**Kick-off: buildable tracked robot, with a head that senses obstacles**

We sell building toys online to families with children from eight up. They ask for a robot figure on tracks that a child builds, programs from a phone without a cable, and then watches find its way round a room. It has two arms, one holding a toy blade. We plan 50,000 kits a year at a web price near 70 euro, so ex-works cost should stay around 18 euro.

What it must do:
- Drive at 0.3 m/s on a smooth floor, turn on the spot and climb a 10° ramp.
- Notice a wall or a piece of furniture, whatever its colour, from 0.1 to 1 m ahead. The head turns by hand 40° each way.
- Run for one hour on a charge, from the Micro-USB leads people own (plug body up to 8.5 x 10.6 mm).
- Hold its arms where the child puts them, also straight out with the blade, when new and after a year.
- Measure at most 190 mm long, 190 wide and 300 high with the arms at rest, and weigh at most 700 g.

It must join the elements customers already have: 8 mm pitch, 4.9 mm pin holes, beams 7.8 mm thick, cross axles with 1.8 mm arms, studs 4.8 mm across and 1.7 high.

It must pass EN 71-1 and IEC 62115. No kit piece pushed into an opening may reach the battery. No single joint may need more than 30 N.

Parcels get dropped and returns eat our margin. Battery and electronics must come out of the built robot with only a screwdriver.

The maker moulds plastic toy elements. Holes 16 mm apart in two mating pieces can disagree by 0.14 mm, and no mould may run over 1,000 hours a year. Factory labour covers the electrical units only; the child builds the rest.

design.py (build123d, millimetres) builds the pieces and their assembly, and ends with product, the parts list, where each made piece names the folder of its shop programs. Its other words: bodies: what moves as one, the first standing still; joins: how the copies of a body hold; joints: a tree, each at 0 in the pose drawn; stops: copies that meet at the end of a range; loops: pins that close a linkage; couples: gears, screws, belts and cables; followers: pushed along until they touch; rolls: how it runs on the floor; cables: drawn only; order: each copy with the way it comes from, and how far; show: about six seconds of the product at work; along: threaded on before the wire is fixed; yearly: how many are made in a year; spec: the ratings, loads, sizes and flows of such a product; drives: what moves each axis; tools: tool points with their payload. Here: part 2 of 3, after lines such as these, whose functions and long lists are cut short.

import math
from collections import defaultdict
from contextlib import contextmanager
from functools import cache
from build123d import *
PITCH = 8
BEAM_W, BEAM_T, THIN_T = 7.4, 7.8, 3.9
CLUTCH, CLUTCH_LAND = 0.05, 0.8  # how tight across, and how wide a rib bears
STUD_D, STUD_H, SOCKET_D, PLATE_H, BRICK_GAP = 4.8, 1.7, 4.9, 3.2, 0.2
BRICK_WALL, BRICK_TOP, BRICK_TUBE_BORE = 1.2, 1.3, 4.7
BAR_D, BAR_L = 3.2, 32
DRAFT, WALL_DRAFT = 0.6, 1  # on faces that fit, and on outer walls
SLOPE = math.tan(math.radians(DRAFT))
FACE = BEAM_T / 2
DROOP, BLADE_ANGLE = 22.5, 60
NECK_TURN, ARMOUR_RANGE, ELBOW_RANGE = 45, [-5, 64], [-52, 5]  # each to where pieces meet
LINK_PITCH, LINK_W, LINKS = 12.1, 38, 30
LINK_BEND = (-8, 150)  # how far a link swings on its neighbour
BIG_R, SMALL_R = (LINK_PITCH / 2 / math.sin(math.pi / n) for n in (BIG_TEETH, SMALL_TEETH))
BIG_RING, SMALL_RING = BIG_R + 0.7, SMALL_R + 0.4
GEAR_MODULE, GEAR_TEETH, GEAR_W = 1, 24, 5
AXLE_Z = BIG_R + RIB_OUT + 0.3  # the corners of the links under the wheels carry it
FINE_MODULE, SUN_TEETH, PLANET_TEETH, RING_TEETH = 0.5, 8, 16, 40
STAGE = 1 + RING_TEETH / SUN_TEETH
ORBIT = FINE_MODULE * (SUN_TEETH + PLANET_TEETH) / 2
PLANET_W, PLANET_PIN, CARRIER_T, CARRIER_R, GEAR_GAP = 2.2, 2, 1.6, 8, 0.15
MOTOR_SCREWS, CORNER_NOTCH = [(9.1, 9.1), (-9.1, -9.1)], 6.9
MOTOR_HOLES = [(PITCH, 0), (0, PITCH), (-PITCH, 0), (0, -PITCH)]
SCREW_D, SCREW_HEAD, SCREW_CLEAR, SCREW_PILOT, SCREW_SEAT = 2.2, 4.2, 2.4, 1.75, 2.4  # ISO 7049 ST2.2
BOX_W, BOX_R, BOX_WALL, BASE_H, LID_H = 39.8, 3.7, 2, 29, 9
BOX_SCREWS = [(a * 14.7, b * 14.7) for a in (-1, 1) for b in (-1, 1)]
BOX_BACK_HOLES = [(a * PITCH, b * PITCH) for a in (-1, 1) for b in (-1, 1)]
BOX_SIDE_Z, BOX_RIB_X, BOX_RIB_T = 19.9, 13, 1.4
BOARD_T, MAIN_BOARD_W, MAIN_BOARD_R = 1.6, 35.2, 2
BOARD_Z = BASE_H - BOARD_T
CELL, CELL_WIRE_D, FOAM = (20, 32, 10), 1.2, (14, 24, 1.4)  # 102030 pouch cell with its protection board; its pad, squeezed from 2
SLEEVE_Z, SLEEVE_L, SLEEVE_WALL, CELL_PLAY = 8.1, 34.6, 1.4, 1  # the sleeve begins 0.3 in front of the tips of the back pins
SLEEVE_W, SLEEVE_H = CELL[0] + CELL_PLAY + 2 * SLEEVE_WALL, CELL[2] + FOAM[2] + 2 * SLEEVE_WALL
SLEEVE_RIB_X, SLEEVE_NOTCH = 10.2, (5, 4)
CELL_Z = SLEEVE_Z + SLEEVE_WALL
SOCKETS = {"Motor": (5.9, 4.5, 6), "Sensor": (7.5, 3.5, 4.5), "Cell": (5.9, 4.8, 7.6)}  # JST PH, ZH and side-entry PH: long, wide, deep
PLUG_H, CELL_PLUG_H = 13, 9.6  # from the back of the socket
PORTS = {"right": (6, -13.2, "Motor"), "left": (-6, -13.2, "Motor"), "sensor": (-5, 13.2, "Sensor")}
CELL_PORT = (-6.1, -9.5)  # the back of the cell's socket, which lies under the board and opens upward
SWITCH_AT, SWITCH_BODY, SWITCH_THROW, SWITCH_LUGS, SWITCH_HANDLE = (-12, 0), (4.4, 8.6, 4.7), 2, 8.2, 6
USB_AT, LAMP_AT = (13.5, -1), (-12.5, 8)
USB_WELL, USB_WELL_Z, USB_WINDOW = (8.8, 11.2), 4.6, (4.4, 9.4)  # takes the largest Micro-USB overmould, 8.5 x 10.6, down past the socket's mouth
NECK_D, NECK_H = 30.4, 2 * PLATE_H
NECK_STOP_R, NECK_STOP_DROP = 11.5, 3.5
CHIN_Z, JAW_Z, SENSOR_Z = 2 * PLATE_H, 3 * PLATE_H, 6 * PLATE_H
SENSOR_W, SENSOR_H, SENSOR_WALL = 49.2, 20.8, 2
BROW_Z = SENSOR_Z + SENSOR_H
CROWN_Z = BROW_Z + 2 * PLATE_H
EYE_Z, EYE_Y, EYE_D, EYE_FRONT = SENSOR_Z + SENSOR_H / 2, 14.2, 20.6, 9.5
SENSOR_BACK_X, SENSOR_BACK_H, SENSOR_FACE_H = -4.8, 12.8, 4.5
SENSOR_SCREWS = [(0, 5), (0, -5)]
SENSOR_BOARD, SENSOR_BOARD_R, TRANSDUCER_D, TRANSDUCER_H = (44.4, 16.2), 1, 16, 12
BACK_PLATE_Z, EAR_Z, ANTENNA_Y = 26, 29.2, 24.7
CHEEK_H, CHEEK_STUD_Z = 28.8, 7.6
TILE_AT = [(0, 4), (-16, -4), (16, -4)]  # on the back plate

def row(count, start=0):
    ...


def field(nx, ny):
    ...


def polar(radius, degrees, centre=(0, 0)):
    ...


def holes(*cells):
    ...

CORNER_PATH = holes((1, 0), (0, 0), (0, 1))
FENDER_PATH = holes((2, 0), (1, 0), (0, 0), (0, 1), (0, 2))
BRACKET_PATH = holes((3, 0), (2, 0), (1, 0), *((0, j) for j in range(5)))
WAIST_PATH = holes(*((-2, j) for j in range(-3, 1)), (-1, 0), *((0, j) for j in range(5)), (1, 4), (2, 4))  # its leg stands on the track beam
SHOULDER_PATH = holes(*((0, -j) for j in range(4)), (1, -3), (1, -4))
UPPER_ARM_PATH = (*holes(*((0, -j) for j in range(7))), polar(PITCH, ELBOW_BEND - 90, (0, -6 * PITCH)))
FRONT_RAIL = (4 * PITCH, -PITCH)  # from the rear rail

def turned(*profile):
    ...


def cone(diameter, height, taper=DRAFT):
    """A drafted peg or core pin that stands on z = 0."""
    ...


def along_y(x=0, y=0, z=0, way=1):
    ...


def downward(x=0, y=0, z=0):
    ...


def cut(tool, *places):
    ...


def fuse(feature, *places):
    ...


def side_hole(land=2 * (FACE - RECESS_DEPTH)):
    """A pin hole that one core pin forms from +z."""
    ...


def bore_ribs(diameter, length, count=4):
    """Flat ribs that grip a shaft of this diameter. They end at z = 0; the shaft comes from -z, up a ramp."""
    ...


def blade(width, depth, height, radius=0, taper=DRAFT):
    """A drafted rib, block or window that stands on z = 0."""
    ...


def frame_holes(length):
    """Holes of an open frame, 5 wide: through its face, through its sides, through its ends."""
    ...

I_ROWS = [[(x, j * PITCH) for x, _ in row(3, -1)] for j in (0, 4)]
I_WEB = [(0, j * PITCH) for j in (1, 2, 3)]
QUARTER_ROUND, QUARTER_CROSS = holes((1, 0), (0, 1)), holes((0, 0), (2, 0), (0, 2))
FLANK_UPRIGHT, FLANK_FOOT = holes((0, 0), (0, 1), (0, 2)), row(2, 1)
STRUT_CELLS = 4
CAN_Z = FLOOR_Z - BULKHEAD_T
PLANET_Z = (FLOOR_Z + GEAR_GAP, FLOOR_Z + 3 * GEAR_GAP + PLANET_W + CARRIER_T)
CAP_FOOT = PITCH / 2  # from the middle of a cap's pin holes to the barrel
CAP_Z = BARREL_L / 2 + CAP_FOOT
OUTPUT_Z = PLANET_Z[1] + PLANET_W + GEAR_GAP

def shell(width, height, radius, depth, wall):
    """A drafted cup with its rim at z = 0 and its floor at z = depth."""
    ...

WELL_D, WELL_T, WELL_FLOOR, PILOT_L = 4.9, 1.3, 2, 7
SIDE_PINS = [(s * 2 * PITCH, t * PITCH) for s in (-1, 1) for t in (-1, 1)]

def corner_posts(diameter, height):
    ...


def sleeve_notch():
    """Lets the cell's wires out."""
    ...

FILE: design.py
@cache
def make_cell_sleeve():
    """Walls the cell off from every pin hole and from the board. It runs along z, with its floor on y = 0; two ribs carry a push on to the board."""
    with BuildPart() as sleeve:
        with BuildSketch():
            Rectangle(SLEEVE_W, SLEEVE_H, align=(Align.CENTER, Align.MIN))
            with GridLocations(2 * SLEEVE_RIB_X, 0, 2, 1):
                Rectangle(1.3, BOARD_Z - SLEEVE_Z, align=(Align.CENTER, Align.MIN))
        extrude(amount=SLEEVE_L / 2, taper=DRAFT)
        cut(blade(SLEEVE_W - 2 * SLEEVE_WALL + SLEEVE_L * SLOPE, SLEEVE_H - 2 * SLEEVE_WALL + SLEEVE_L * SLOPE, SLEEVE_L / 2, 0.6), downward(0, SLEEVE_H / 2, SLEEVE_L / 2))
        chamfer(sleeve.faces().sort_by(Axis.Z)[-1].inner_wires()[0].edges(), 0.3)
        mirror(about=Plane.XY)
        add(sleeve_notch(), mode=Mode.SUBTRACT)
    return sleeve.part


def usb_well():
    return downward(*USB_AT, LID_H) * blade(*USB_WELL, LID_H - USB_WELL_Z, 0.6)


@cache
def make_box_lid():
    """Screwed on from the front, so that board and cell come out of the built robot."""
    with BuildPart() as lid:
        add(shell(BOX_W, BOX_W, BOX_R, LID_H, BOX_WALL))
        post = LID_H - BOX_WALL + 0.1
        fuse(corner_posts(WELL_D + 2 * WELL_T, post), downward(z=post))
        cut(cone(WELL_D, LID_H - WELL_FLOOR), *(downward(x, y, LID_H) for x, y in BOX_SCREWS))
        cut(cone(SCREW_CLEAR + 0.05, WELL_FLOOR), *BOX_SCREWS)
        fuse(blade(USB_WELL[0] + 2 * WELL_T, USB_WELL[1] + 2 * WELL_T, post - USB_WELL_Z + WELL_T, 1), downward(*USB_AT, post))
        add(usb_well(), mode=Mode.SUBTRACT)
        cut(blade(*USB_WINDOW, WELL_T, 1), (*USB_AT, USB_WELL_Z - WELL_T))
        windows = [((x, y), SOCKETS[kind][0] + 0.6, SOCKETS[kind][1] + 0.6) for x, y, kind in PORTS.values()]
        for centre, width, height in (*windows, (SWITCH_AT, 2.8, 2.8 + SWITCH_THROW)):
            cut(blade(width, height, BOX_WALL, 0.5), (*centre, LID_H - BOX_WALL))
        cut(cone(2, BOX_WALL), (*LAMP_AT, LID_H - BOX_WALL))
    return lid.part


@cache
def make_main_board():
    with BuildPart() as board:
        with BuildSketch():
            RectangleRounded(MAIN_BOARD_W, MAIN_BOARD_W, MAIN_BOARD_R)
            with Locations(*BOX_SCREWS):
                Circle(SCREW_CLEAR / 2, mode=Mode.SUBTRACT)
            with Locations(SWITCH_AT), GridLocations(0, SWITCH_LUGS, 1, 2):
                Circle(0.75, mode=Mode.SUBTRACT)
        extrude(amount=BOARD_T)
    return board.part


@cache
def make_pad(size, radius=1):
    """A pouch cell or a foam pad."""
    with BuildPart() as pad:
        with BuildSketch():
            RectangleRounded(size[0], size[1], radius)
        extrude(amount=size[2])
    return pad.part


@cache
def make_socket(kind):
    """JST header, its mouth on +z; the slot keys the plug."""
    length, width, depth = SOCKETS[kind]
    with BuildPart() as socket:
        with BuildSketch():
            Rectangle(length, width)
        extrude(amount=depth)
        with BuildSketch(Plane.XY.offset(1.2)):
            Rectangle(length - 1, width - 1)
            with Locations((0, width / 2)):
                Rectangle(1.2, 2)
        extrude(amount=depth, mode=Mode.SUBTRACT)
    return socket.part


@cache
def make_plug(kind, height=PLUG_H):
    """JST housing with a grip. The sensor's is small enough to be threaded down the shaft in the chest, 8.2 x 8.6."""
    length, width, depth = SOCKETS[kind]
    with BuildPart() as plug:
        with BuildSketch(Plane.XY.offset(1.2)):
            Rectangle(length - 0.96, width - 0.96)
            with Locations((0, width / 2 - 0.5)):
                Rectangle(1.1, 1)
        extrude(amount=depth - 1.2)
        with BuildSketch(Plane.XY.offset(depth)):
            RectangleRounded(length, width - 0.2, 0.6)
        extrude(amount=height - depth)
    return plug.part


@cache
def make_switch_body():
    with BuildPart() as switch:
        Box(*SWITCH_BODY, align=(Align.CENTER, Align.CENTER, Align.MIN))
        with Locations((0, 0, 2.5)):
            Box(3.1, 4 + SWITCH_THROW, 1.3, mode=Mode.SUBTRACT)
        with Locations((0, 0, 2.5)):
            Box(2.1, 2.1 + SWITCH_THROW, 4, align=(Align.CENTER, Align.CENTER, Align.MIN), mode=Mode.SUBTRACT)
    return switch.part


@cache
def make_switch_knob():
    with BuildPart() as knob:
        with Locations((0, 0, 2.5)):
            Box(3, 4, 1.2)
            Box(2, 2, SWITCH_BODY[2] + SWITCH_HANDLE - 2.5, align=(Align.CENTER, Align.CENTER, Align.MIN))
    return knob.part


# ================================================================ Head: bricks stand on z = 0


@cache
def stud():
    return turned((0, 0), (STUD_D / 2, 0), (STUD_D / 2 - 0.02, STUD_H - 0.15), (STUD_D / 2 - 0.15, STUD_H), (0, STUD_H))


@cache
def ribbed_socket(depth, peg=STUD_D, mouth=SOCKET_D, turn=45):
    """Its mouth lies at z = 0."""
    with BuildPart() as core:
        add(cone(mouth, depth))
        cut(bore_ribs(peg, depth), Location((0, 0, depth), turn))
    return core.part


def brick_outline(nx, ny):
    with BuildSketch() as outline:
        RectangleRounded(nx * PITCH - BRICK_GAP, ny * PITCH - BRICK_GAP, 0.2)
    return outline.sketch


@cache
def underside(nx, ny, depth=STUD_H + 0.2):
    """The hollow of a brick, its mouth at z = 0. Each stud is gripped between ribs on the thin walls and the tubes or pegs between the studs."""
    reach, studs = (STUD_D - CLUTCH) / 2, field(nx, ny)
    with BuildPart() as core:
        add(blade(nx * PITCH - BRICK_GAP - 2 * BRICK_WALL, ny * PITCH - BRICK_GAP - 2 * BRICK_WALL, depth))
        outward = [(stud, angle) for stud in studs for angle in range(0, 360, 90) if all(math.dist(polar(PITCH, angle, stud), other) > 1 for other in studs)]
        with BuildPart(mode=Mode.PRIVATE) as rib:
            with BuildSketch(Plane.XZ):
                Polygon((reach + 0.3, 0), (reach, 0.3), (reach, STUD_H + 0.2), (reach + 0.5, STUD_H + 0.2), (reach + 0.5, 0), align=None)
            extrude(amount=CLUTCH_LAND / 2, both=True)
            if depth > STUD_H + 0.2:
                fuse(blade(0.5, CLUTCH_LAND, depth - STUD_H - 0.2, taper=-DRAFT), (reach + 0.25, 0, STUD_H + 0.2))
        cut(rib.part, *(Location((*stud, 0), angle) for stud, angle in outward))
        tubes = min(nx, ny) > 1
        outer = PITCH / 2 * (math.sqrt(2) if tubes else 1) - reach
        inner = [(BRICK_TUBE_BORE / 2 - depth * SLOPE, depth), (BRICK_TUBE_BORE / 2, 0)] if tubes else [(0, depth), (0, 0)]
        cut(turned((outer - 0.2, 0), (outer, 0.3), (outer + (depth - 0.3) * SLOPE, depth), *inner), *field(max(nx - 1, 1), max(ny - 1, 1)))
    return core.part


@cache
def make_plate(nx, ny, studs=True):
    with BuildPart() as plate:
        extrude(brick_outline(nx, ny), PLATE_H, taper=DRAFT)
        if studs:
            fuse(stud(), *((x, y, PLATE_H) for x, y in field(nx, ny)))
        else:
            chamfer(plate.edges().group_by(Axis.Z)[-1], 0.15)
        cut(underside(nx, ny), (0, 0))
    return plate.part


NECK_STUDS = [(x, y) for x, y in field(2, 3) if y]


@cache
def make_neck_disc():
    """Hollow from below, with a pin hole in the middle and a sector whose flanks stop against the frame."""
    with BuildPart() as disc:
        add(cone(NECK_D, NECK_H))
        cut(cone(NECK_D - 3, NECK_H - 1.6), (0, 0))
        fuse(cone(PITCH + 0.4, NECK_H - 1), downward(z=NECK_H - 1))
        fuse(cone(BEAM_W, 1), (0, 0, NECK_H - 0.3))
        with BuildSketch(Plane.XY.offset(NECK_H - 1)):
            apex = (FACE / math.cos(math.radians(NECK_TURN)), 0)
            Polygon(apex, polar(NECK_D, NECK_TURN - 90, apex), polar(NECK_D, 90 - NECK_TURN, apex), align=None)
            Circle(NECK_STOP_R, mode=Mode.INTERSECT)
        extrude(amount=1 - NECK_H - NECK_STOP_DROP, taper=DRAFT)
        cut(cone(2.4, NECK_H + NECK_STOP_DROP - 1.6), (NECK_STOP_R - 2.5, 0, -NECK_STOP_DROP))
        fuse(stud(), *((x, y, NECK_H) for x, y in NECK_STUDS))
        cut(side_hole(6.4), downward(z=FACE))
    return disc.part


def chin_slopes():
    """What is taken from under the two ends of the chin."""
    with BuildPart() as wedges:
        with BuildSketch(Plane.YZ):
            Polygon((2.5 * PITCH, 0), (3.5 * PITCH, 0), (3.5 * PITCH, PLATE_H - 1), align=None)
            mirror(about=Plane.YZ)
        extrude(amount=PITCH, both=True)
    return wedges.part


@cache
def make_chin_plate():
    with BuildPart() as plate:
        extrude(brick_outline(2, 7), PLATE_H, taper=DRAFT)
        fuse(stud(), *((x, y, PLATE_H) for x, y in field(2, 7)))
        add(chin_slopes(), mode=Mode.SUBTRACT)
        cut(underside(2, 5), (0, 0))
        cut(cone(BEAM_W + 0.4, STUD_H + 0.2), (0, 0))  # room for the neck pin's lip
    return plate.part


JAW_STUDS = [(PITCH / 2, y) for y in (-PITCH, PITCH)]


@cache
def make_jaw_brick():
    with BuildPart() as jaw:
        extrude(brick_outline(2, 5), PLATE_H + 1, taper=DRAFT)
        fuse(blade(PITCH - 0.4, 5 * PITCH - 0.4, 2 * PLATE_H - 1), (PITCH / 2, 0, PLATE_H + 1))
        fuse(stud(), *((x, y, 3 * PLATE_H) for x, y in JAW_STUDS))
        cut(underside(2, 5, PLATE_H + 1 - BRICK_TOP), (0, 0))
        cut(cone(4.4, 3 * PLATE_H - BRICK_TOP), *(p for p in field(2, 5) if p[0] > 0))
    return jaw.part


EAR_ON_CHEEK, CHEEK_FOOT = EAR_Z - JAW_Z, along_y(0, 0, -FACE)
CHEEK_STUDS = [(0, EAR_ON_CHEEK), *((x, EAR_ON_CHEEK + y) for x, y in field(2, 2)), *((x, CHEEK_STUD_Z) for x, _ in field(2, 1))]


@cache
def make_cheek_bracket():
    """An angle bracket: its wall lies under z = 0 with studs on +z; its foot stands on y = 0."""
    width = 2 * PITCH - BRICK_GAP
    with BuildPart() as cheek:
        fuse(blade(width, CHEEK_H, PLATE_H), downward(0, CHEEK_H / 2))
        fuse(blade(width - 0.2, PLATE_H, BEAM_T - PLATE_H), downward(0, PLATE_H / 2 + PLATE_H * SLOPE, -PLATE_H))
        fuse(stud(), *CHEEK_STUDS)
        cut(underside(2, 1), CHEEK_FOOT)
    return cheek.part


@cache
def make_cheek_tile():
    """A curved tile on two studs, thick at +y."""
    with BuildPart() as tile:
        with BuildSketch():
            with Locations((0, -1.2)):
                RectangleRounded(2 * PITCH - BRICK_GAP, 10.2, 0.2)
        extrude(amount=PLATE_H + 0.4, taper=DRAFT)
        with BuildSketch(Plane.YZ):
            with BuildLine():
                ThreePointArc((4, PLATE_H + 0.2), (-2.4, 2.9), (-6.4, 1))
                Polyline((-6.4, 1), (-6.4, -1), (4, -1), (4, PLATE_H + 0.2))
            make_face()
        extrude(amount=PITCH, both=True, mode=Mode.INTERSECT)
        cut(underside(2, 1), (0, 0))
    return tile.part


EAR_NOTCHES = [Location((*polar(6.6, angle), 0), angle) for angle in range(45, 360, 90)]


def ear_notch():
    """Clears one of the four studs round the ear."""
    return blade(7, STUD_D + 0.3, STUD_H + 0.2, 2.4)


@cache
def make_ear():
    with BuildPart() as ear:
        add(turned((0, 0), (7.9, 0), (7.87, 2), (4, 3 * PLATE_H), (STUD_D / 2, 3 * PLATE_H), (STUD_D / 2 - 0.02, 3 * PLATE_H + STUD_H), (0, 3 * PLATE_H + STUD_H)))
        cut(cone(3, STUD_H), downward(z=3 * PLATE_H + STUD_H))
        cut(ribbed_socket(STUD_H + 0.2), (0, 0))
        cut(cone(4.2, 3 * PLATE_H - 1.3), (0, 0))
        cut(ear_notch(), *EAR_NOTCHES)
    return ear.part


BACK_STUDS = [(x + u, y + v) for x, y in TILE_AT for u, v in field(2, 2)]
BACK_WINDOWS = [(x, PITCH) for x in (-20, -12, 12, 20)]
SENSOR_BACK_STUDS = [(x, -EYE_Z + BACK_PLATE_Z) for x in (-16, -8, 8, 16)]
BACK_SOCKETS = [(x, 0) for x, _ in SENSOR_BACK_STUDS]


def slit_tube():
    """Four fingers that grip one stud; their tips lie at z = 0."""
    reach, depth = (STUD_D - CLUTCH) / 2, STUD_H + 0.2
    with BuildPart() as tube:
        add(turned((reach + 0.2, 0), (reach + 0.9, 0), (reach + 0.9, depth), (reach, depth), (reach, 0.3)))
        Box(PITCH, 1.6, 2 * depth, mode=Mode.SUBTRACT)
        Box(1.6, PITCH, 2 * depth, mode=Mode.SUBTRACT)
    return tube.part


@cache
def make_back_plate():
    with BuildPart() as plate:
        extrude(brick_outline(6, 3), PLATE_H, taper=DRAFT)
        cut(blade(5.4, 5.4, 2.1), *(downward(x, y, PLATE_H) for x, y in BACK_WINDOWS))
        cut(blade(13.4, 5.4, 2.1), downward(0, -PITCH, PLATE_H))
        fuse(cone(2.4, 1.8), *((x, y, 1) for x, y in BACK_WINDOWS))
        fuse(cone(4, 2.1), (0, -PITCH, 1))
        cut(cone(2.2, 2), downward(0, -PITCH, 3.1))
        fuse(stud(), *((x, y, PLATE_H) for x, y in BACK_STUDS))
        cut(blade(6 * PITCH - BRICK_GAP - 2 * BRICK_WALL, 8.6, STUD_H + 0.2), (0, 0))  # the sensor's studs stand off the grid and enter slit tubes
        fuse(slit_tube(), *BACK_SOCKETS)
    return plate.part


BROW_SOCKETS = [(PITCH / 2, y) for y in (-2 * PITCH, -PITCH, 0, PITCH, 2 * PITCH)]


@cache
def make_brow():
    """Tops the sensor, and holds an antenna in a clip on each side."""
    height = 2 * PLATE_H
    with BuildPart() as brow:
        fuse(blade(18.2, 5 * PITCH - BRICK_GAP, height), (1.2, 0))
        fuse(blade(BEAM_T, 3.4, height - 0.2), (0, 20.6), (0, -20.6))
        fuse(blade(6.2, 5.6, height - 1.2, 1.2), (0, 24), (0, -24))
        cut(blade(2.2, 3, height), *(downward(0, s * (ANTENNA_Y + 1.6), height) for s in (1, -1)))
        cut(ribbed_socket(height, BAR_D, BAR_D + 0.16, 0), downward(0, ANTENNA_Y, height), downward(0, -ANTENNA_Y, height))
        fuse(stud(), *((x, y, height) for x, y in field(2, 4)))
        cut(underside(2, 5, height - BRICK_TOP), (0, 0))
        cut(blade(1.3, 6.6, height - BRICK_TOP), *((8.5, y) for _, y in field(1, 4)))
    return brow.part


@cache
def make_curved_slope():
    """Two studs long in x; it falls toward +y."""
    height = 2 * PLATE_H
    with BuildPart() as slope:
        extrude(brick_outline(2, 1), height, taper=DRAFT)
        with BuildSketch(Plane.YZ):
            with BuildLine():
                ThreePointArc((-4, height), (1, height - 1.5), (4, 1))
                Polyline((4, 1), (4, -1), (-4, -1), (-4, height))
            make_face()
        extrude(amount=PITCH, both=True, mode=Mode.INTERSECT)
        cut(underside(2, 1), (0, 0))
    return slope.part


@cache
def make_antenna():
    with BuildPart() as bar:
        Cylinder(BAR_D / 2, BAR_L, align=(Align.CENTER, Align.CENTER, Align.MIN))
        chamfer(bar.edges().filter_by(GeomType.CIRCLE), 0.3)
    return bar.part


# The sensor's z runs forward from its back
SENSOR_BOARD_Z = SENSOR_BACK_H - BOARD_T - 4
SENSOR_STUD_Z = PITCH / 2 - SENSOR_BACK_X
EYES = [(EYE_Y, 0), (-EYE_Y, 0)]
SENSOR_LEAD_D, LEAD_NOTCH_AT = 2.4, (-4.4, 1 - SENSOR_H / 2)


def lead_notch():
    """Pinches the sensor's lead; the back shell shuts it in."""
    return blade(SENSOR_LEAD_D - 0.3, 2.4, SENSOR_LEAD_D + 0.05)


@cache
def make_sensor_back():
    with BuildPart() as back:
        fuse(shell(SENSOR_W, SENSOR_H, 1.5, SENSOR_BACK_H, SENSOR_WALL), downward(z=SENSOR_BACK_H))
        fuse(cone(WELL_D + 2 * WELL_T, SENSOR_BOARD_Z - 1), *((x, y, 1) for x, y in SENSOR_SCREWS))
        cut(cone(WELL_D, SENSOR_BOARD_Z - WELL_FLOOR), *SENSOR_SCREWS)
        cut(cone(SCREW_CLEAR + 0.05, WELL_FLOOR), *(downward(x, y, SENSOR_BOARD_Z) for x, y in SENSOR_SCREWS))
        fuse(stud(), *(downward(x, y) for x, y in SENSOR_BACK_STUDS))
        fuse(stud() + Pos(Z=-0.3) * cone(STUD_D, 0.3, 0), *(along_y(y, SENSOR_H / 2, SENSOR_STUD_Z) for _, y in BROW_SOCKETS))
        cut(ribbed_socket(SENSOR_WALL + 0.2), *(along_y(y, -SENSOR_H / 2, SENSOR_STUD_Z) for _, y in JAW_STUDS))
    return back.part


@cache
def make_sensor_face():
    with BuildPart() as face:
        add(shell(SENSOR_W, SENSOR_H, 1.5, SENSOR_FACE_H, SENSOR_WALL))
        fuse(cone(EYE_D, EYE_FRONT - 2.6), *((x, y, 2.6) for x, y in EYES))
        fillet(face.edges().group_by(Axis.Z)[-1], 0.8)
        cut(cone(TRANSDUCER_D + 0.5, EYE_FRONT - 1.2), *EYES)
        cut(cone(TRANSDUCER_D - 2, 1.3), *(downward(x, y, EYE_FRONT) for x, y in EYES))
        post = SENSOR_FACE_H - 1 + SENSOR_BACK_H - SENSOR_BOARD_Z - BOARD_T
        fuse(cone(4.6, post), *(downward(x, y, SENSOR_FACE_H - 1) for x, y in SENSOR_SCREWS))
        cut(cone(SCREW_PILOT + 0.1, post - 0.3), *((x, y, SENSOR_FACE_H - 1 - post) for x, y in SENSOR_SCREWS))
        cut(lead_notch(), LEAD_NOTCH_AT)
    return face.part


@cache
def make_sensor_board():
    with BuildPart() as board:
        with BuildSketch():
            RectangleRounded(*SENSOR_BOARD, SENSOR_BOARD_R)
            with Locations(*SENSOR_SCREWS):
                Circle(SCREW_CLEAR / 2, mode=Mode.SUBTRACT)
        extrude(amount=BOARD_T)
    return board.part


@cache
def make_transducer():
    with BuildPart() as can:
        Cylinder(TRANSDUCER_D / 2, TRANSDUCER_H, align=(Align.CENTER, Align.CENTER, Align.MIN))
        with Locations((0, 0, TRANSDUCER_H)):
            Hole(TRANSDUCER_D / 2 - 1.5, 0.6)
    return can.part


# ================================================================ The elements of the kit
# Each lists its cells, in its own coordinates: what it offers (hole, cross, socket) and what it puts in (lip, shank, axle, stud).

ABS, ACETAL, NYLON, PP = "ABS", "acetal (POM)", "PA6", "PP"
COLOURS = {"Black": "#1b1b1d", "Blue": "#3d8fe0", "Grey": "#b4b4b4", "Slate": "#55565a", "White": "#f1f1f1", "Yellow": "#f5a81c", "Red": "#e0432a", "Tan": "#b59a68"}


def stack(count, start=0):
    return [(0, 0, (start + i) * PITCH) for i in range(count)]


def lifted(points, z):
    return [(x, y, z) for x, y in points]


ELEMENTS = {
    **{f"beam {n}": (ABS, dict(hole=row(n))) for n in (2, 3, 4, 5, 7, 9, 11, 15)},
    "tie beam": (ABS, dict(hole=row(9))),
    "corner beam": (ABS, dict(hole=CORNER_PATH)),
    "fender beam": (ABS, dict(hole=FENDER_PATH)),
    "bracket beam": (ABS, dict(hole=BRACKET_PATH)),
    "waist beam": (ABS, dict(hole=WAIST_PATH)),
    "shoulder beam": (ABS, dict(hole=SHOULDER_PATH)),
    "upper arm beam": (ABS, dict(hole=UPPER_ARM_PATH)),
    "open frame": (ABS, dict(hole=sum(frame_holes(7), []))),
    "ladder frame": (ABS, dict(hole=sum(frame_holes(13), []))),
    "I beam": (ABS, dict(hole=sum(I_ROWS, I_WEB))),
    "quarter plate": (ABS, dict(hole=QUARTER_ROUND, cross=QUARTER_CROSS)),
    "cap plate": (ABS, dict(hole=row(1, 1), cross=row(3)[::2])),
    "cross block 2": (ABS, dict(hole=row(2))),
    "cross block 3": (ABS, dict(hole=row(2), cross=row(1, 2))),
    "flank block": (ABS, dict(hole=[*FLANK_UPRIGHT, *FLANK_FOOT])),
    "strut": (ACETAL, dict(hole=row(STRUT_CELLS), lip=row(1, -1) + row(1, STRUT_CELLS))),
    "pin": (ACETAL, dict(lip=stack(2))),
    "long pin": (ACETAL, dict(lip=stack(3)[::2], shank=stack(1, 1))),
    "idler pin": (ACETAL, dict(lip=stack(3)[::2])),
    "bush pin": (ACETAL, dict(shank=stack(1, 1), lip=stack(1, 2))),
    "axle pin": (ACETAL, dict(lip=stack(1), axle=stack(1, 1))),
    "eye pin": (ACETAL, dict(hole=row(1), lip=row(1, 1))),
    **{f"axle {n}": (ACETAL, dict(axle=stack(n))) for n in (1, 2, 5)},
    **{f"stop axle {n}": (ACETAL, dict(axle=stack(n))) for n in (4, 5, 6)},
    "bush": (ABS, dict(cross=row(1))),
    "axle cap": (ACETAL, dict(cross=row(1))),
    **{f"tube {n}": (ABS, dict(hole=stack(n))) for n in (1, 2, 3)},
    "connector": (ABS, dict(hole=row(1), cross=row(1, 1))),
    "armour connector": (ABS, dict(cross=row(1, 1))),
    "angle connector": (ABS, dict(cross=row(1, 1))),
    "armour post": (ACETAL, dict(cross=row(1), lip=row(1, 2))),
    "shoulder panel": (ABS, dict(hole=[(0, 0), FRONT_RAIL])),
    "arm panel": (ABS, dict(hole=holes((0, 0), (0, 1)))),
    "upper blade panel": (ABS, dict(hole=row(3))),
    "lower blade panel": (ABS, dict(hole=row(3, -2))),
    "track link": (ACETAL, {}),
    "ten-tooth track sprocket": (ABS, dict(cross=row(1))),
    "six-tooth track sprocket": (ABS, dict(cross=row(1))),
    "gear": (ACETAL, dict(cross=row(1))),
    "idler gear": (NYLON, {}),
    "motor barrel": (ACETAL, {}),
    "motor cap": (NYLON, dict(hole=MOTOR_HOLES)),
    "motor tail cap": (NYLON, dict(hole=MOTOR_HOLES)),
    "planet": (NYLON, {}),
    "carrier": (ACETAL, {}),
    "output": (ACETAL, dict(cross=[(0, 0, CAP_Z - OUTPUT_Z)])),
    "box base": (ABS, dict(hole=lifted(BOX_BACK_HOLES, FACE) + lifted(SIDE_PINS, BOX_SIDE_Z))),
    "cell sleeve": (ABS, {}),
    "box lid": (ABS, {}),
    "neck disc": (ABS, dict(stud=lifted(NECK_STUDS, NECK_H))),
    "chin plate": (ABS, dict(socket=field(2, 5), stud=lifted(field(2, 7), PLATE_H))),
    "jaw brick": (ABS, dict(socket=field(2, 5), stud=lifted(JAW_STUDS, 3 * PLATE_H))),
    "cheek bracket": (ABS, dict(socket=[(x, 0, -FACE) for x, _ in field(2, 1)], stud=CHEEK_STUDS)),
    "cheek tile": (ABS, dict(socket=field(2, 1))),
    "ear": (ABS, dict(socket=row(1))),
    "back plate": (ABS, dict(socket=BACK_SOCKETS, stud=lifted(BACK_STUDS, PLATE_H))),
    "plate": (ABS, dict(socket=field(2, 1), stud=lifted(field(2, 1), PLATE_H))),
    "tile": (ABS, dict(socket=field(2, 2))),
    "brow": (ABS, dict(socket=field(2, 5), stud=lifted(field(2, 4), 2 * PLATE_H))),
    "curved slope": (ABS, dict(socket=field(2, 1))),
    "antenna": (PP, {}),  # bends aside under a knock
    "sensor back": (ABS, dict(socket=[(y, -SENSOR_H / 2, SENSOR_STUD_Z) for _, y in JAW_STUDS], stud=SENSOR_BACK_STUDS + [(y, SENSOR_H / 2, SENSOR_STUD_Z) for _, y in BROW_SOCKETS])),
    "sensor face": (ABS, {}),
}

MOTOR = "brushed DC motor, FA-130 frame, 3.7 V, 7000 rpm, 6 mN m and 1.2 A at stall, with suppression capacitor and PTC cut-out"
SWITCH = "slide switch SS12D07, SPDT 12 V 0.1 A, 2 mm throw, 6 mm handle"
OTHERS = {
    "Main board": {"folder": "main_board", "material": "FR4", "finish": "green plastic"},
    "Sensor board": {"folder": "sensor_board", "material": "FR4", "finish": "green plastic"},
    "Motor can": {"bought": MOTOR, "finish": "zinc steel", "material": "steel", "grams": 16},
    "Motor shaft": {"bought": MOTOR, "finish": "steel", "material": "steel", "grams": 0.8},
    "Motor pinion": {"bought": "brass pinion, 8 teeth, module 0.5, for a 2 mm shaft", "finish": "brass", "material": "brass", "grams": 0.2},
    "Screw": {"bought": "TAPPING 2.2x9.5"},
    "Cell": {"bought": "lithium-ion pouch cell 102030, 3.7 V 600 mAh 5C, with protection board and thermistor cut-out, 10 x 20 x 32 in all", "finish": "aluminium", "grams": 13},
    "Foam pad": {"bought": "self-adhesive EVA foam pad 14 x 24 x 2", "finish": "black rubber", "material": "foam", "grams": 0.2},
    "Motor socket": {"bought": "JST PH header B2B-PH-K, 2 A", "finish": "white plastic", "material": NYLON, "grams": 0.1},
    "Sensor socket": {"bought": "JST ZH header B4B-ZR, 1 A", "finish": "white plastic", "material": NYLON, "grams": 0.2},
    "Cell socket": {"bought": "JST PH side-entry header S2B-PH-K, 2 A", "finish": "white plastic", "material": NYLON, "grams": 0.2},
    "Cell plug": {"bought": "JST PH plug, 2 ways, on the cell's wires of 0.2 mm2", "finish": "white plastic", "material": NYLON, "grams": 0.4},
    "Motor plug": {"bought": "JST PH plug, 2 ways, on a flat lead of 2 x 0.2 mm2", "finish": "black plastic", "material": NYLON, "grams": 1},
    "Sensor plug": {"bought": "JST ZH plug, 4 ways, on a lead of 4 x 0.08 mm2", "finish": "black plastic", "material": NYLON, "grams": 3},
    "Switch body": {"bought": SWITCH, "finish": "steel", "grams": 0.4},
    "Switch knob": {"bought": SWITCH, "finish": "black plastic", "grams": 0.1},
    "Transmitter": {"bought": "open ultrasonic transmitter 16 mm, 40 kHz", "finish": "aluminium", "grams": 2},
    "Receiver": {"bought": "open ultrasonic receiver 16 mm, 40 kHz", "finish": "aluminium", "grams": 2},
}

# ================================================================ Building plan
# Places are counted in holes: x forward, y to the left, and up from the line of the lower axles.

X, Y, Z = Vector(1, 0, 0), Vector(0, 1, 0), Vector(0, 0, 1)
SIDES = {"right": -1, "left": 1}
REAR_AXLE, FRONT_AXLE, TOP_AXLE = (-2, 0), (12, 0), (4, 5)
MOTOR_X = {"right": 4, "left": 7}  # the motors lie across the chassis, one behind the other
WAIST_Y, BEAM_Y, GEAR_Y, TIE_Y, TRACK_Y = 3, 4, 5, 6, 7
BOX_UP = 5
WAIST_FOOT_X = TOP_AXLE[0] + WAIST_PATH[0][0] // PITCH  # pinned here and at the bracket, 29 apart, the upper body can't pitch
BACK_X, SPINE_X, UPRIGHT_X, CORE_X, CHEST_X, RIB_X, BREAST_X = range(7)
UPRIGHT_Y, FLANK_Y = 2, 3
HIP_UP, TORSO_UP, RUNG_UP, SHOULDER_UP, COLLAR_UP = 8, 9, 14, 19, 20
ARM_Y = 8
ELBOW = (CORE_X + UPPER_ARM_PATH[-1][0] / PITCH, SHOULDER_UP - 1 + UPPER_ARM_PATH[-1][1] / PITCH)
GRIP = (ELBOW[0] + 6, ELBOW[1])

places, bodies, cells = defaultdict(list), defaultdict(list, chassis=[]), []
order, joins, joints, stops, loops, couples, followers, drives, cables, tyres = ([] for _ in range(10))
open_steps, body_of = [order], {}


def spot(x, y, up):
    return Vector(x * PITCH, y * PITCH, AXLE_Z + up * PITCH)


def at(x, y, up, along=X, axis=Z):
    return Plane(spot(x, y, up), x_dir=along, z_dir=axis).location


def point(place, x=0, y=0, z=0):
    return tuple((place * Pos(x, y, z)).position)


def step(copies, way, travel=60):
    open_steps[-1].append({"put": copies, **({"from": list(way), "travel": travel} if way and open_steps[-1] else {})})


def copy_of(name, place, body):
    places[name].append(place)
    copy = f"{name}-{len(places[name])}"
    bodies[body].append(copy)
    body_of[copy] = body
    if name not in OTHERS:
        cells.extend((kind, point(place, *p), copy) for kind, points in ELEMENTS[name.split(" ", 1)[1]][1].items() for p in points)
    return copy


def put(name, place, way=None, body="chassis", travel=160):
    """One copy, as the next step of the build; it comes from the side named by way."""
    copy = copy_of(name, place, body)
    step([copy], way, travel)
    return copy


def pins(name, spots, axis, way, body="chassis"):
    """Pins or axles whose first cells lie at the spots, and which point along the axis."""
    copies = [copy_of(name, at(*p, Y if abs(axis.Z) > 0.01 else Z, axis), body) for p in spots]
    step(copies, way, 160)
    return copies


@contextmanager
def built_aside(name, way=None):
    open_steps.append([])
    yield
    steps = open_steps.pop()
    first = not any("put" in s for s in open_steps[-1])
    open_steps[-1].append({"group": name, "steps": steps})
    open_steps[-1].append({"put": [f"@{name}"], **({} if first else {"from": list(way), "travel": 200})})


def hinge(name, on, centre, axis, **more):
    joints.append({"name": name, "type": "hinge", "on": on, "moves": name, "at": list(centre), "axis": list(axis), **more})
    return name


def follows(follower, driver, ratio, between, **more):
    couples.append({"follows": follower, "drive": driver, "ratio": ratio, "between": between, **more})


def solve(too_far, low, high):
    for _ in range(36):
        low, high = (low, (low + high) / 2) if too_far((low + high) / 2) else ((low + high) / 2, high)
    return low


def heading(a, b):
    return math.degrees(math.atan2(b[1] - a[1], b[0] - a[0]))


REAR, FRONT, TOP = ((x * PITCH, up * PITCH) for x, up in (REAR_AXLE, FRONT_AXLE, TOP_AXLE))
CLOSING_HINGE = 24  # in the slack; the chain's first bar lies in the lowest notch of the rear sprocket
PUSHING_LINKS = {"top": slice(19, 25), "front": slice(9, 18)}  # those that come round each of the idle sprockets

def track_path(bulge):
    """The line of the hinges (x, height over the axles), leg by leg: taut under the wheels and up the front, slack down the back on the radius bulge."""
    leave = heading(FRONT, TOP) - math.degrees(math.acos((BIG_R - SMALL_R) / math.dist(FRONT, TOP)))
    to_top, to_rear, span = bulge - SMALL_R, bulge - BIG_R, math.dist(TOP, REAR)
    centre = polar(to_top, heading(TOP, REAR) + math.degrees(math.acos((to_top**2 + span**2 - to_rear**2) / (2 * to_top * span))), TOP)
    off_top, on_rear = heading(centre, TOP), heading(centre, REAR)
    arc = lambda middle, radius, start, end: (radius * math.radians(end - start), lambda t: polar(radius, start + (end - start) * t, middle))
    line = lambda a, b: (math.dist(a, b), lambda t: (a[0] + (b[0] - a[0]) * t, a[1] + (b[1] - a[1]) * t))
    return [line(polar(BIG_R, -90, REAR), polar(BIG_R, -90, FRONT)), arc(FRONT, BIG_R, -90, leave), line(polar(BIG_R, leave, FRONT), polar(SMALL_R, leave, TOP)),
            arc(TOP, SMALL_R, leave, off_top), arc(centre, bulge, off_top, on_rear), arc(REAR, BIG_R, on_rear, 270)]


@cache
def track_hinges(turn=0):
    """The hinges of one track when its rear sprocket has turned so far forward; the slack takes up what the links leave over."""

    def walk(bulge):
        legs = track_path(bulge)
        around = sum(length for length, _ in legs)
        start = around - BIG_R * math.radians(turn)

        def on_path(way):
            for length, leg in legs * 3:
                if way <= length:
                    return leg(way / length)
                way -= length

        way, hinges = start, [on_path(start)]
        for _ in range(LINKS):
            way = solve(lambda w: math.dist(on_path(w), hinges[-1]) > LINK_PITCH, way + LINK_PITCH, way + 1.1 * LINK_PITCH)
            hinges.append(on_path(way))
        return hinges[:-1], way - start > around

    return walk(solve(lambda bulge: walk(bulge)[1], 50, 2000))[0]


HINGES = track_hinges()


def notch_toward(axle, radius):
    """The way that a sprocket's first notch points: at a hinge that lies on it."""
    centre = (axle[0] * PITCH, axle[1] * PITCH)
    x, z = min(HINGES, key=lambda h: round(abs(math.dist(h, centre) - radius), 3))
    return Vector(x - centre[0], 0, z - centre[1]).normalized()


def build_bracket(side, s):
    """Carries the control box and the top sprocket."""
    out, (x, up) = s * Y, TOP_AXLE
    with built_aside(f"{side} bracket", out):
        put("Black waist beam", at(x, s * WAIST_Y, up - 2, X, -Y))
        pins("Black pin", [(x - k, s * WAIST_Y, up - 2) for k in range(3)], out, out)
        put("Black bracket beam", at(x, s * BEAM_Y, 1, X, -Y), out)
        put("Black fender beam", at(SPINE_X, s * BEAM_Y, up - 2, X, -Y), out)
        wheel, phase = hinge(f"{side} top sprocket", "chassis", spot(x, s * TRACK_Y, up), Y), notch_toward(TOP_AXLE, SMALL_R)
        put("Black stop axle 6", at(x, s * WAIST_Y, up, phase, out), -out, wheel)
        for y in (GEAR_Y, TIE_Y):
            put("Black bush", at(x, s * y, up, phase, out), out, wheel)
        put("Blue six-tooth track sprocket", at(x, s * TRACK_Y, up, phase, out), out, wheel)
        put("Black axle cap", at(x, s * (TRACK_Y + 1), up, phase, out), out, wheel)


def build_motor(side, s, phase):
    """. phase: how far the output stands turned."""
    out, base = s * Y, at(MOTOR_X[side], 0, 0, -s * X, s * Y)
    local = lambda z, turn=0, x=0, y=0: base * Location((x, y, z), turn)
    output, carrier, rotor = (hinge(f"{side} motor {part}", "chassis", base.position, Y) for part in ("output", "carrier", "rotor"))
    with built_aside(f"{side} motor", Y):
        barrel = put("Black motor barrel", base)
        can, shaft = copy_of("Motor can", local(CAN_Z), "chassis"), copy_of("Motor shaft", local(CAN_Z), rotor)
        step([can, shaft], -out)
        sun = put("Motor pinion", local(PLANET_Z[0], 180 / SUN_TEETH + STAGE**2 * phase), out, rotor)
        joins.append([sun, shaft, "press"])
        for stage, (rides_on, turn) in enumerate(((carrier, STAGE * phase), (output, phase))):
            planets = []
            for k in range(3):
                angle = turn + 120 * k
                place = local(PLANET_Z[stage], angle * (1 - RING_TEETH / PLANET_TEETH), *polar(ORBIT, angle))
                planet = hinge(f"{side} planet {3 * stage + k + 1}", rides_on, place.position, Y)
                planets.append(put("White planet", place, out, planet))
                follows(planet, rides_on, -RING_TEETH / PLANET_TEETH, [planets[-1], barrel], planet=True)
            follows(carrier if stage else rotor, rides_on, STAGE, [sun, planets[0]], planet=True)
            sun = put("Red output" if stage else "White carrier", local(PLANET_Z[stage] + PLANET_W + GEAR_GAP, turn), out, rides_on)
        for end in (1, -1):
            cap = local(end * CAP_Z) * Rot(0 if end > 0 else 180, 0, 0)
            put("Slate motor cap" if end > 0 else "Slate motor tail cap", cap, end * out)
            step([copy_of("Screw", cap * Pos(x, end * y, SCREW_SEAT - CAP_FOOT), "chassis") for x, y in MOTOR_SCREWS], end * out)
    # At the bridge's limit of 0.9 A the motor gives 4.1 mN m; geared 36 to 1, seven tenths of that reach the sprocket. Top speed 0.34 m/s
    drives.append({"joint": f"{side} track", "by": [can, shaft], "rated": 0.04, "peak": 0.1, "speed": 1000})
    return base


def build_control_box():
    base = Location((FACE + PITCH + 0.2, 0, 0)) * at(0, 0, BOX_UP, Y, X)
    top = base * Pos(Z=BASE_H)
    with built_aside("control box", Y):
        put("Black box base", base)
        with built_aside("cell", X):
            cell = put("Cell", base * Pos(Z=CELL_Z))
            joins.append([put("Foam pad", base * Pos(Z=CELL_Z + CELL[2]), X), cell, "glue"])
            put("Black cell sleeve", base * along_y(z=SLEEVE_Z, way=-1), Z)
        with built_aside("main board", X):
            board = put("Main board", base * Pos(Z=BOARD_Z))
            for x, y, kind in PORTS.values():
                joins.append([put(f"{kind} socket", top * Pos(x, y), X), board, "solder"])
            port = base * along_y(*CELL_PORT, BOARD_Z - SOCKETS["Cell"][1] / 2) * Rot(Z=180)
            socket = put("Cell socket", port, -X)
            joins.extend([[socket, board, "solder"], [put("Cell plug", port, Z), socket, "press"]])  # plugged in while the board is held over the box
            switch = copy_of("Switch body", top * Pos(*SWITCH_AT), "chassis")
            knob = copy_of("Switch knob", top * Pos(*SWITCH_AT) * Pos(Y=SWITCH_THROW / 2), "power switch")
            step([switch, knob], X)
            joins.append([switch, board, "solder"])
            joints.append({"name": "power switch", "type": "slide", "on": "chassis", "moves": "power switch", "at": list(point(top, *SWITCH_AT)), "axis": list(Z), "range": [-SWITCH_THROW, 0], "holds_by": [switch, knob]})
        put("Black box lid", top, X)
        step([copy_of("Screw", top * Pos(x, y, WELL_FLOOR), "chassis") for x, y in BOX_SCREWS], X)
    return base, top


def build_track_unit(side, s):
    """Gears and the two lower sprockets. The rear axle and every gear are borne on both sides, by the long beam and the tie beam."""
    out, y = s * Y, s * BEAM_Y
    gear_xs = range(REAR_AXLE[0], MOTOR_X[side] + 1, GEAR_TEETH * GEAR_MODULE // PITCH)
    shafts = [f"{side} track", *(f"{side} idler gear {k}" for k in range(1, len(gear_xs) - 1)), f"{side} motor output"]
    turned_by = lambda k: Vector(1, 0, 0).rotate(Axis.Y, k % 2 * 180 / GEAR_TEETH)
    front, front_phase = hinge(f"{side} front sprocket", "chassis", spot(FRONT_AXLE[0], s * TRACK_Y, 0), Y), notch_toward(FRONT_AXLE, BIG_R)
    for x, shaft in zip(gear_xs, shafts[:-1]):
        hinge(shaft, "chassis", spot(x, s * GEAR_Y, 0), Y)
    with built_aside(f"{side} track unit", out):
        put("Black beam 15", at(REAR_AXLE[0], y, 0, X, Y))
        pins("Black pin", [(x, y, 0) for x in (10, 11)], -out, -out)
        put("Black beam 4", at(9, s * WAIST_Y, 0, X, Y), -out)
        put("Black stop axle 5", at(REAR_AXLE[0], y, 0, -Z, out), -out, shafts[0])
        put("Black stop axle 6", at(FRONT_AXLE[0], s * WAIST_Y, 0, front_phase, out), -out, front)
        put("Black bush", at(FRONT_AXLE[0], s * GEAR_Y, 0, front_phase, out), out, front)
        pins("Blue idler pin", [(x, y, 0) for x in gear_xs[1:-1]], out, out)
        gear_at = lambda k: at(gear_xs[k], s * GEAR_Y, 0, turned_by(k), out)
        gears = [put("Black idler gear" if k else "Black gear", gear_at(k), out, shaft) for k, shaft in enumerate(shafts[:-1])]
        if side == "right":  # on the left the fourth gear stands here, and the second idler pin holds the tie beam instead
            put("Black beam 2", at(8, s * GEAR_Y, 0, X, Y), out)
            pins("Blue long pin", [(8, s * TIE_Y, 0)], -out, out)
        pins("Black long pin", [(9, s * TIE_Y, 0)], -out, out)
        with built_aside(f"{side} tie beam", out):
            put("Grey tie beam", at(1, s * TIE_Y, 0, X, out))
            put("Black stop axle 4", at(MOTOR_X[side], s * TIE_Y, 0, turned_by(len(gears)), -out), out, shafts[-1])
            gears.append(put("Black gear", gear_at(len(gears)), -out, shafts[-1]))
        for k in range(1, len(gears)):
            follows(shafts[k], shafts[k - 1], -1, [gears[k], gears[k - 1]])
        put("Black bush", at(FRONT_AXLE[0], s * TIE_Y, 0, front_phase, out), out, front)
        for (x, _), phase, wheel in ((REAR_AXLE, -Z, shafts[0]), (FRONT_AXLE, front_phase, front)):
            tyres.append([wheel, put("Blue ten-tooth track sprocket", at(x, s * TRACK_Y, 0, phase, out), out, wheel)])
            put("Black axle cap", at(x, s * (TRACK_Y + 1), 0, phase, out), out, wheel)


def leader(k):
    """The link that link k hangs on: the chain runs both ways from its last link, whose bar the driven rear sprocket carries."""
    return (k - 1) % LINKS if k < CLOSING_HINGE else k + 1 if k < LINKS - 1 else None


def build_track(side, s):
    name = lambda k: f"{side} track" if k is None else f"{side} link {k + 1}"
    hinge_at = lambda k: spot(HINGES[k % LINKS][0] / PITCH, s * TRACK_Y, HINGES[k % LINKS][1] / PITCH)
    links = []
    for k in range(LINKS):
        along = (hinge_at(k + 1) - hinge_at(k)).normalized()
        links.append(copy_of("Black track link", Plane(hinge_at(k), x_dir=along, z_dir=along.cross(Y)).location, name(k)))
    # The links are clicked together flat, one by one; the chain is then laid round the sprockets and closed in its slack
    order.append({"put": links, "in_place": "wound"})
    for wheel, pushing in PUSHING_LINKS.items():
        joint = f"{side} {wheel} sprocket"
        sprocket, = (copy for copy in bodies[joint] if "sprocket" in copy)
        followers.append({"joint": joint, "between": [sprocket, *links[pushing]], "pushed": True})
    for k in (*range(LINKS - 1, CLOSING_HINGE - 1, -1), *range(CLOSING_HINGE)):
        n, way = (k, -1) if k < CLOSING_HINGE else (k + 1, 1)
        bent = (hinge_at(n) - hinge_at(n - 1)).get_angle(hinge_at(n + 1) - hinge_at(n))
        limits = {} if leader(k) is None else {"range": sorted(math.trunc(way * (limit - bent)) for limit in LINK_BEND)}
        hinge(name(k), name(leader(k)), hinge_at(n), Y, limp=True, **limits)
    loops.append({"between": [name(CLOSING_HINGE - 1), name(CLOSING_HINGE)], "at": list(hinge_at(CLOSING_HINGE)), "axis": list(Y)})


def track_pose(turn):
    """The joints of both tracks when the lower sprockets have turned so far forward."""
    hinges = track_hinges(turn)
    lies = lambda points, k: heading(points[k], points[(k + 1) % LINKS])
    swing = lambda k: turn if k is None else lies(HINGES, k) - lies(hinges, k)
    bends = {f"{side} link {k + 1}": round(math.remainder(swing(k) - swing(leader(k)), 360), 3) for side in SIDES for k in range(LINKS)}
    return {"roll": round(math.radians(turn) * BIG_RING, 3), **bends}


def build_spine():
    """Five black beams on the back of the control box."""
    pins("Black pin", [(UPRIGHT_X, y, BOX_UP + d) for y in (-1, 1) for d in (-1, 1)], -X, -X)
    with built_aside("spine", -X):
        put("Black beam 15", at(SPINE_X, 0, 1, Z, X))
        pins("Black pin", [(SPINE_X, 0, up) for up in (1, 2, HIP_UP)], X, X)
        for up in (1, 2, HIP_UP):
            put("Black beam 5", at(UPRIGHT_X, -UPRIGHT_Y, up, Y, X), X)
        for s in SIDES.values():
            pins("Black pin", [(UPRIGHT_X, s, 1), (UPRIGHT_X, s, HIP_UP), (UPRIGHT_X, s * UPRIGHT_Y, 1), (UPRIGHT_X, s * UPRIGHT_Y, 2)], -X, -X)
            put("Black beam 15", at(SPINE_X, s, 1, Z, X), -X)
            put("Black beam 7", at(SPINE_X, s * UPRIGHT_Y, 1, Z, X), -X)
    pins("Black long pin", [(SPINE_X, y, RUNG_UP) for y in (-1, 1)], X, X)
    put("Black beam 3", at(UPRIGHT_X, -1, RUNG_UP, Y, X), X)
    pins("Black pin", [(UPRIGHT_X, s * UPRIGHT_Y, HIP_UP) for s in SIDES.values()], X, X)


def build_rail(name, x, up, way, carrier):
    """Three tubes across the shoulders, with a pin at each end for the panels."""
    with built_aside(name, way):
        put("Blue tube 3", at(x, -1, up, X, Y))
        for s in SIDES.values():
            pins("Black long pin", [(x, s, up)], s * Y, s * Y)
            put(carrier, at(x, s * UPRIGHT_Y, up, -way, Y), s * Y)
            put("Blue tube 2", at(x, s * FLANK_Y, up, s * X, s * Y), s * Y)
            pins("Blue pin", [(x, s * (FLANK_Y + 1), up)], s * Y, s * Y)


def build_torso():
    put("Blue ladder frame", at(CORE_X, 0, HIP_UP, Y, X), X)
    for s in SIDES.values():
        out, y, flank = s * Y, s * UPRIGHT_Y, s * FLANK_Y
        pins("Blue long pin", [(UPRIGHT_X, y, up) for up in (10, 16)], X, -X)
        put("Blue beam 11", at(UPRIGHT_X, y, TORSO_UP, Z, X), -X)
        put("Black beam 9", at(CHEST_X, y, TORSO_UP, Z, X), X)
        pins("Black pin", [(UPRIGHT_X, y, up) for up in (11, 17)], -X, -X)
        pins("Black long pin", [(UPRIGHT_X, y, RUNG_UP)], -X, -X)
        put("Grey beam 11", at(SPINE_X, y, TORSO_UP, Z, X), -X)
        pins("Black pin", [(CORE_X, y, up) for up in (TORSO_UP, TORSO_UP + 4, 17)], out, out)
        put("Blue I beam", at(CORE_X, flank, TORSO_UP, X, -Y), out)
        with built_aside(f"flank {s}", out):
            put("Blue flank block", at(SPINE_X, flank, 16, X, -Y))
            pins("Black pin", [(UPRIGHT_X, flank, 16)], Z, Z)
            put("Blue cross block 2", at(CORE_X, flank, 17, -X, Y), Z)
            pins("Black pin", [(CORE_X, flank, 16)], -Z, -Z)
            put("Slate tube 1", at(CORE_X, flank, 15), -Z)
        put("White strut", at(CORE_X, flank, SHOULDER_UP, out, X), out)
        pins("Black long pin", [(UPRIGHT_X, flank + s * k, SHOULDER_UP) for k in (1, 2)], X, -X)
        put("Blue beam 3", at(UPRIGHT_X, flank, SHOULDER_UP, out, X), -X)
    both = lambda x, y, *ups: [(x, s * y, up) for s in SIDES.values() for up in ups]
    put("Black beam 11", at(CHEST_X, -5, SHOULDER_UP, Y, X), X)
    pins("Black long pin", both(CHEST_X, UPRIGHT_Y, 12, 13), X, X)
    pins("Black pin", both(CHEST_X, UPRIGHT_Y, 14, 15), X, X)
    for up in range(12, 16):
        put("Blue beam 5", at(RIB_X, -UPRIGHT_Y, up, Y, X), X)
    pins("Black pin", [(RIB_X, y, up) for y in (-1, 0, 1) for up in (12, 15)], X, X)
    for s in SIDES.values():
        put("Yellow beam 5", at(BREAST_X, s * UPRIGHT_Y, TORSO_UP, Z, X), X)
        with built_aside(f"breast {s}", X):
            put("White beam 7", at(BREAST_X, s, 12, Z, X))
            pins("Black pin", [(BREAST_X, s, up) for up in (16, 17)], -X, -X)
            put("Yellow beam 5", at(RIB_X, s, 16, Z, X), -X)
    put("White beam 7", at(BREAST_X, 0, 12, Z, X), X)
    pins("Black axle pin", both(CHEST_X, UPRIGHT_Y, SHOULDER_UP), X, X)
    build_rail("front rail", BREAST_X, SHOULDER_UP, X, "Blue connector")
    build_rail("rear rail", UPRIGHT_X, COLLAR_UP, -X, "Blue eye pin")
    for s in SIDES.values():
        put("White shoulder panel", at(UPRIGHT_X, s * (FLANK_Y + 2), COLLAR_UP, X, -Y), s * Y)
    put("Grey open frame", at(BACK_X, 0, RUNG_UP, Y, X), -X)
    pins("Black bush pin", both(BACK_X - 1, UPRIGHT_Y, RUNG_UP + 4), X, -X)


def build_blade(s, body):
    spine = Vector(*polar(1, BLADE_ANGLE)).rotate(Axis.X, 90)
    edge = Y.cross(spine)
    cell = lambda k, layer: (GRIP[0] + k * spine.X + layer * edge.X, s * ARM_Y, GRIP[1] + k * spine.Z + layer * edge.Z)
    with built_aside("blade", s * Y):
        beam = put("Blue beam 11", at(*cell(0, -1), spine, edge), body=body)
        hand = put("Black eye pin", at(*cell(0, 0), -edge, Y), edge, body)
        pins("Black pin", [cell(k, -1) for k in (4, 10)], edge, edge, body)
        pins("Blue pin", [cell(k, -1) for k in (5, 9)], edge, edge, body)
        put("White lower blade panel", at(*cell(6, 0), spine, edge), edge, body)
        put("White upper blade panel", at(*cell(9, 0), spine, edge), edge, body)
    return hand, beam, spot(*cell(12.3, 0))


def build_arm(side, s, ranges):
    out, inner, middle, outer = s * Y, s * (ARM_Y - 1), s * ARM_Y, s * (ARM_Y + 1)
    arm, armour, forearm, grip = (f"{side} {part}" for part in ("shoulder", "armour", "elbow", "grip"))
    top = SHOULDER_UP - 1
    with built_aside(f"{side} arm", out):
        link = put("White shoulder beam", at(CORE_X, inner, SHOULDER_UP, X, -Y), body=arm)
        pins("Black pin", [(CORE_X, inner, top - 1)], out, out, arm)
        upper = put("Slate upper arm beam", at(CORE_X, middle, top, X, -Y), out, arm)
        pins("Black long pin", [(CORE_X, outer, top)], -out, out, arm)
        put("Slate beam 2", at(CHEST_X, middle, top - 3, Z, Y), out, arm)
        pins("Blue long pin", [(CHEST_X, outer, top - k) for k in (2, 3)], -out, out, arm)
        pins("Black pin", [(CORE_X, middle, top - 4)], out, out, arm)
        put("Black cross block 2", at(CORE_X, outer, top, -Z, Y), out, arm)
        put("Blue cross block 3", at(CORE_X, outer, top - 4, Z, Y), out, arm)
        pins("Red axle 2", [(UPRIGHT_X, outer, top - 2)], X, -X, arm)
        pins("Blue long pin", [(CHEST_X, outer, top - 1)], -X, X, arm)
        put("Blue corner beam", at(CHEST_X, outer, top, -out, s * X), X, arm)
        put("White arm panel", at(CHEST_X, outer, top - 3, X, -Y), out, arm)
        plates = [put("Blue quarter plate", at(UPRIGHT_X + shift, outer, top, -out, s * X), -X, arm) for shift in (0.25, -0.25)]
        pins("Tan axle 1", [(UPRIGHT_X, outer, top)], X, -X, arm)
        for x, way in ((SPINE_X, -X), (RIB_X, X)):
            put("Blue eye pin", at(x, middle, top, -way, Z), way, arm)
        with built_aside(f"{side} armour", Z):
            axle, = pins("Blue axle 5", [(SPINE_X, middle, COLLAR_UP)], X, None, arm)
            droop = Vector(0, s * math.cos(math.radians(DROOP)), -math.sin(math.radians(DROOP)))
            hub = put("Yellow angle connector", at(UPRIGHT_X, middle, COLLAR_UP, droop, s * X), X, armour)
            for x in (CORE_X, CHEST_X):
                put("White armour connector", at(x, middle, COLLAR_UP, droop, X), X, armour)
            for x, way in ((SPINE_X, -X), (RIB_X, X)):
                put("White armour post", at(x, middle, COLLAR_UP, -Z, X), way, arm)
            down_the_arm = lambda x, k: (x, middle + k * droop.Y, COLLAR_UP + k * droop.Z)
            for x in (UPRIGHT_X, CHEST_X):
                put("Red axle 2", at(*down_the_arm(x, 1), X, droop), droop, armour)
            put("Blue axle pin", at(*down_the_arm(CORE_X, 2), X, -droop), droop, armour)
            for k in (1.75, 2.25):
                put("Blue cap plate", at(*down_the_arm(UPRIGHT_X, k), X, droop), droop, armour)
        put("Blue beam 7", at(ELBOW[0], inner, ELBOW[1], X, Y), -out, forearm)
        elbow_pin, = pins("Black long pin", [(ELBOW[0], outer, ELBOW[1])], -out, out, forearm)
        if side == "right":
            hand, tool, tip = build_blade(s, grip)
        else:
            hand = put("Black cross block 2", at(GRIP[0], middle, GRIP[1], X, Y), out, grip)
            tool, tip = hand, spot(GRIP[0] + 1, middle, GRIP[1])
        grip_pin, = pins("Black long pin", [(GRIP[0], outer, GRIP[1])], -out, out, forearm)
        put("Blue beam 7", at(ELBOW[0], outer, ELBOW[1], X, Y), out, forearm)
    strut = f"White strut-{list(SIDES).index(side) + 1}"
    limits = lambda part: {"range": ranges[part]} if part in ranges else {}
    hinge(arm, "chassis", spot(CORE_X, inner, SHOULDER_UP), -Y, holds_by=[strut, link], **limits("shoulder"))
    hinge(armour, arm, spot(CORE_X, middle, COLLAR_UP), s * X, holds_by=[axle, hub], range=ARMOUR_RANGE)
    stops.append({"joint": armour, "at": ARMOUR_RANGE[1], "between": [hub, plates[0]]})
    hinge(forearm, arm, spot(ELBOW[0], middle, ELBOW[1]), -Y, holds_by=[elbow_pin, upper], range=ELBOW_RANGE)
    hinge(grip, forearm, spot(GRIP[0], middle, GRIP[1]), -Y, holds_by=[grip_pin, hand], **limits("grip"))
    return {"on": tool, "at": list(tip), "payload_kg": 0 if side == "right" else 0.007}  # the only load is the blade: the right hand has it already


def build_head():
    neck = at(CORE_X, 0, COLLAR_UP + 0.5)
    facing = lambda x, y, z, along, axis: neck * Plane((x, y, z), x_dir=along, z_dir=axis).location
    pin, = pins("Black pin", [(CORE_X, 0, COLLAR_UP)], Z, Z)
    sensor = facing(SENSOR_BACK_X, 0, EYE_Z, Y, X)
    with built_aside("head", Z):
        disc = put("Blue neck disc", neck, body="neck")
        put("Blue chin plate", neck * Pos(Z=CHIN_Z), Z, "neck")
        put("Blue jaw brick", neck * Pos(Z=JAW_Z), Z, "neck")
        for s in SIDES.values():
            cheek = facing(0, s * (3 * PITCH + FACE), JAW_Z, -s * X, s * Y)
            put("Blue cheek bracket", cheek, Z, "neck")
            put("Blue cheek tile", cheek * Pos(Y=CHEEK_STUD_Z), s * Y, "neck")
            put("Black ear", cheek * Pos(Y=EAR_ON_CHEEK), s * Y, "neck")
        with built_aside("sensor", Z):
            put("White sensor back", sensor, body="neck")
            with built_aside("sensor board", X):
                board = put("Sensor board", sensor * Pos(Z=SENSOR_BOARD_Z), body="neck")
                for name, eye in zip(("Transmitter", "Receiver"), EYES):
                    joins.append([put(name, sensor * Pos(*eye, SENSOR_BOARD_Z + BOARD_T), X, "neck"), board, "solder"])
            put("White sensor face", sensor * Pos(Z=SENSOR_BACK_H), X, "neck")
            step([copy_of("Screw", sensor * downward(x, y, SENSOR_BOARD_Z - WELL_FLOOR), "neck") for x, y in SENSOR_SCREWS], -X)
        back = facing(SENSOR_BACK_X, 0, BACK_PLATE_Z, -Y, -X)
        put("Blue back plate", back, -X, "neck")
        for x, y in TILE_AT:
            put("Blue tile", back * Pos(x, y, PLATE_H), -X, "neck")
        brow = put("Blue brow", neck * Pos(Z=BROW_Z), Z, "neck")
        for x, y in field(1, 2):
            put("Blue plate", neck * Pos(x, y, CROWN_Z), Z, "neck")
        put("Blue tile", neck * Pos(Z=CROWN_Z + PLATE_H), Z, "neck")
        for s in SIDES.values():
            put("Blue curved slope", facing(0, s * 1.5 * PITCH, CROWN_Z, s * X, Z), Z, "neck")
            joins.append([put("Black antenna", neck * Pos(0, s * ANTENNA_Y, BROW_Z), Z, "neck"), brow, "press"])
    hinge("neck", "chassis", neck.position, Z, range=[-NECK_TURN, NECK_TURN], holds_by=[pin, disc])
    stops.extend({"joint": "neck", "at": s * NECK_TURN, "between": [disc, "Blue ladder frame-1"]} for s in SIDES.values())
    return sensor


def lead(diameter, finish, *stations):
    """Each station: a body, a point on it and the lead's way there."""
    cables.append({"d": diameter, "finish": finish, "through": [[body, list(p), list(Vector(way).normalized())] for body, p, way in stations]})
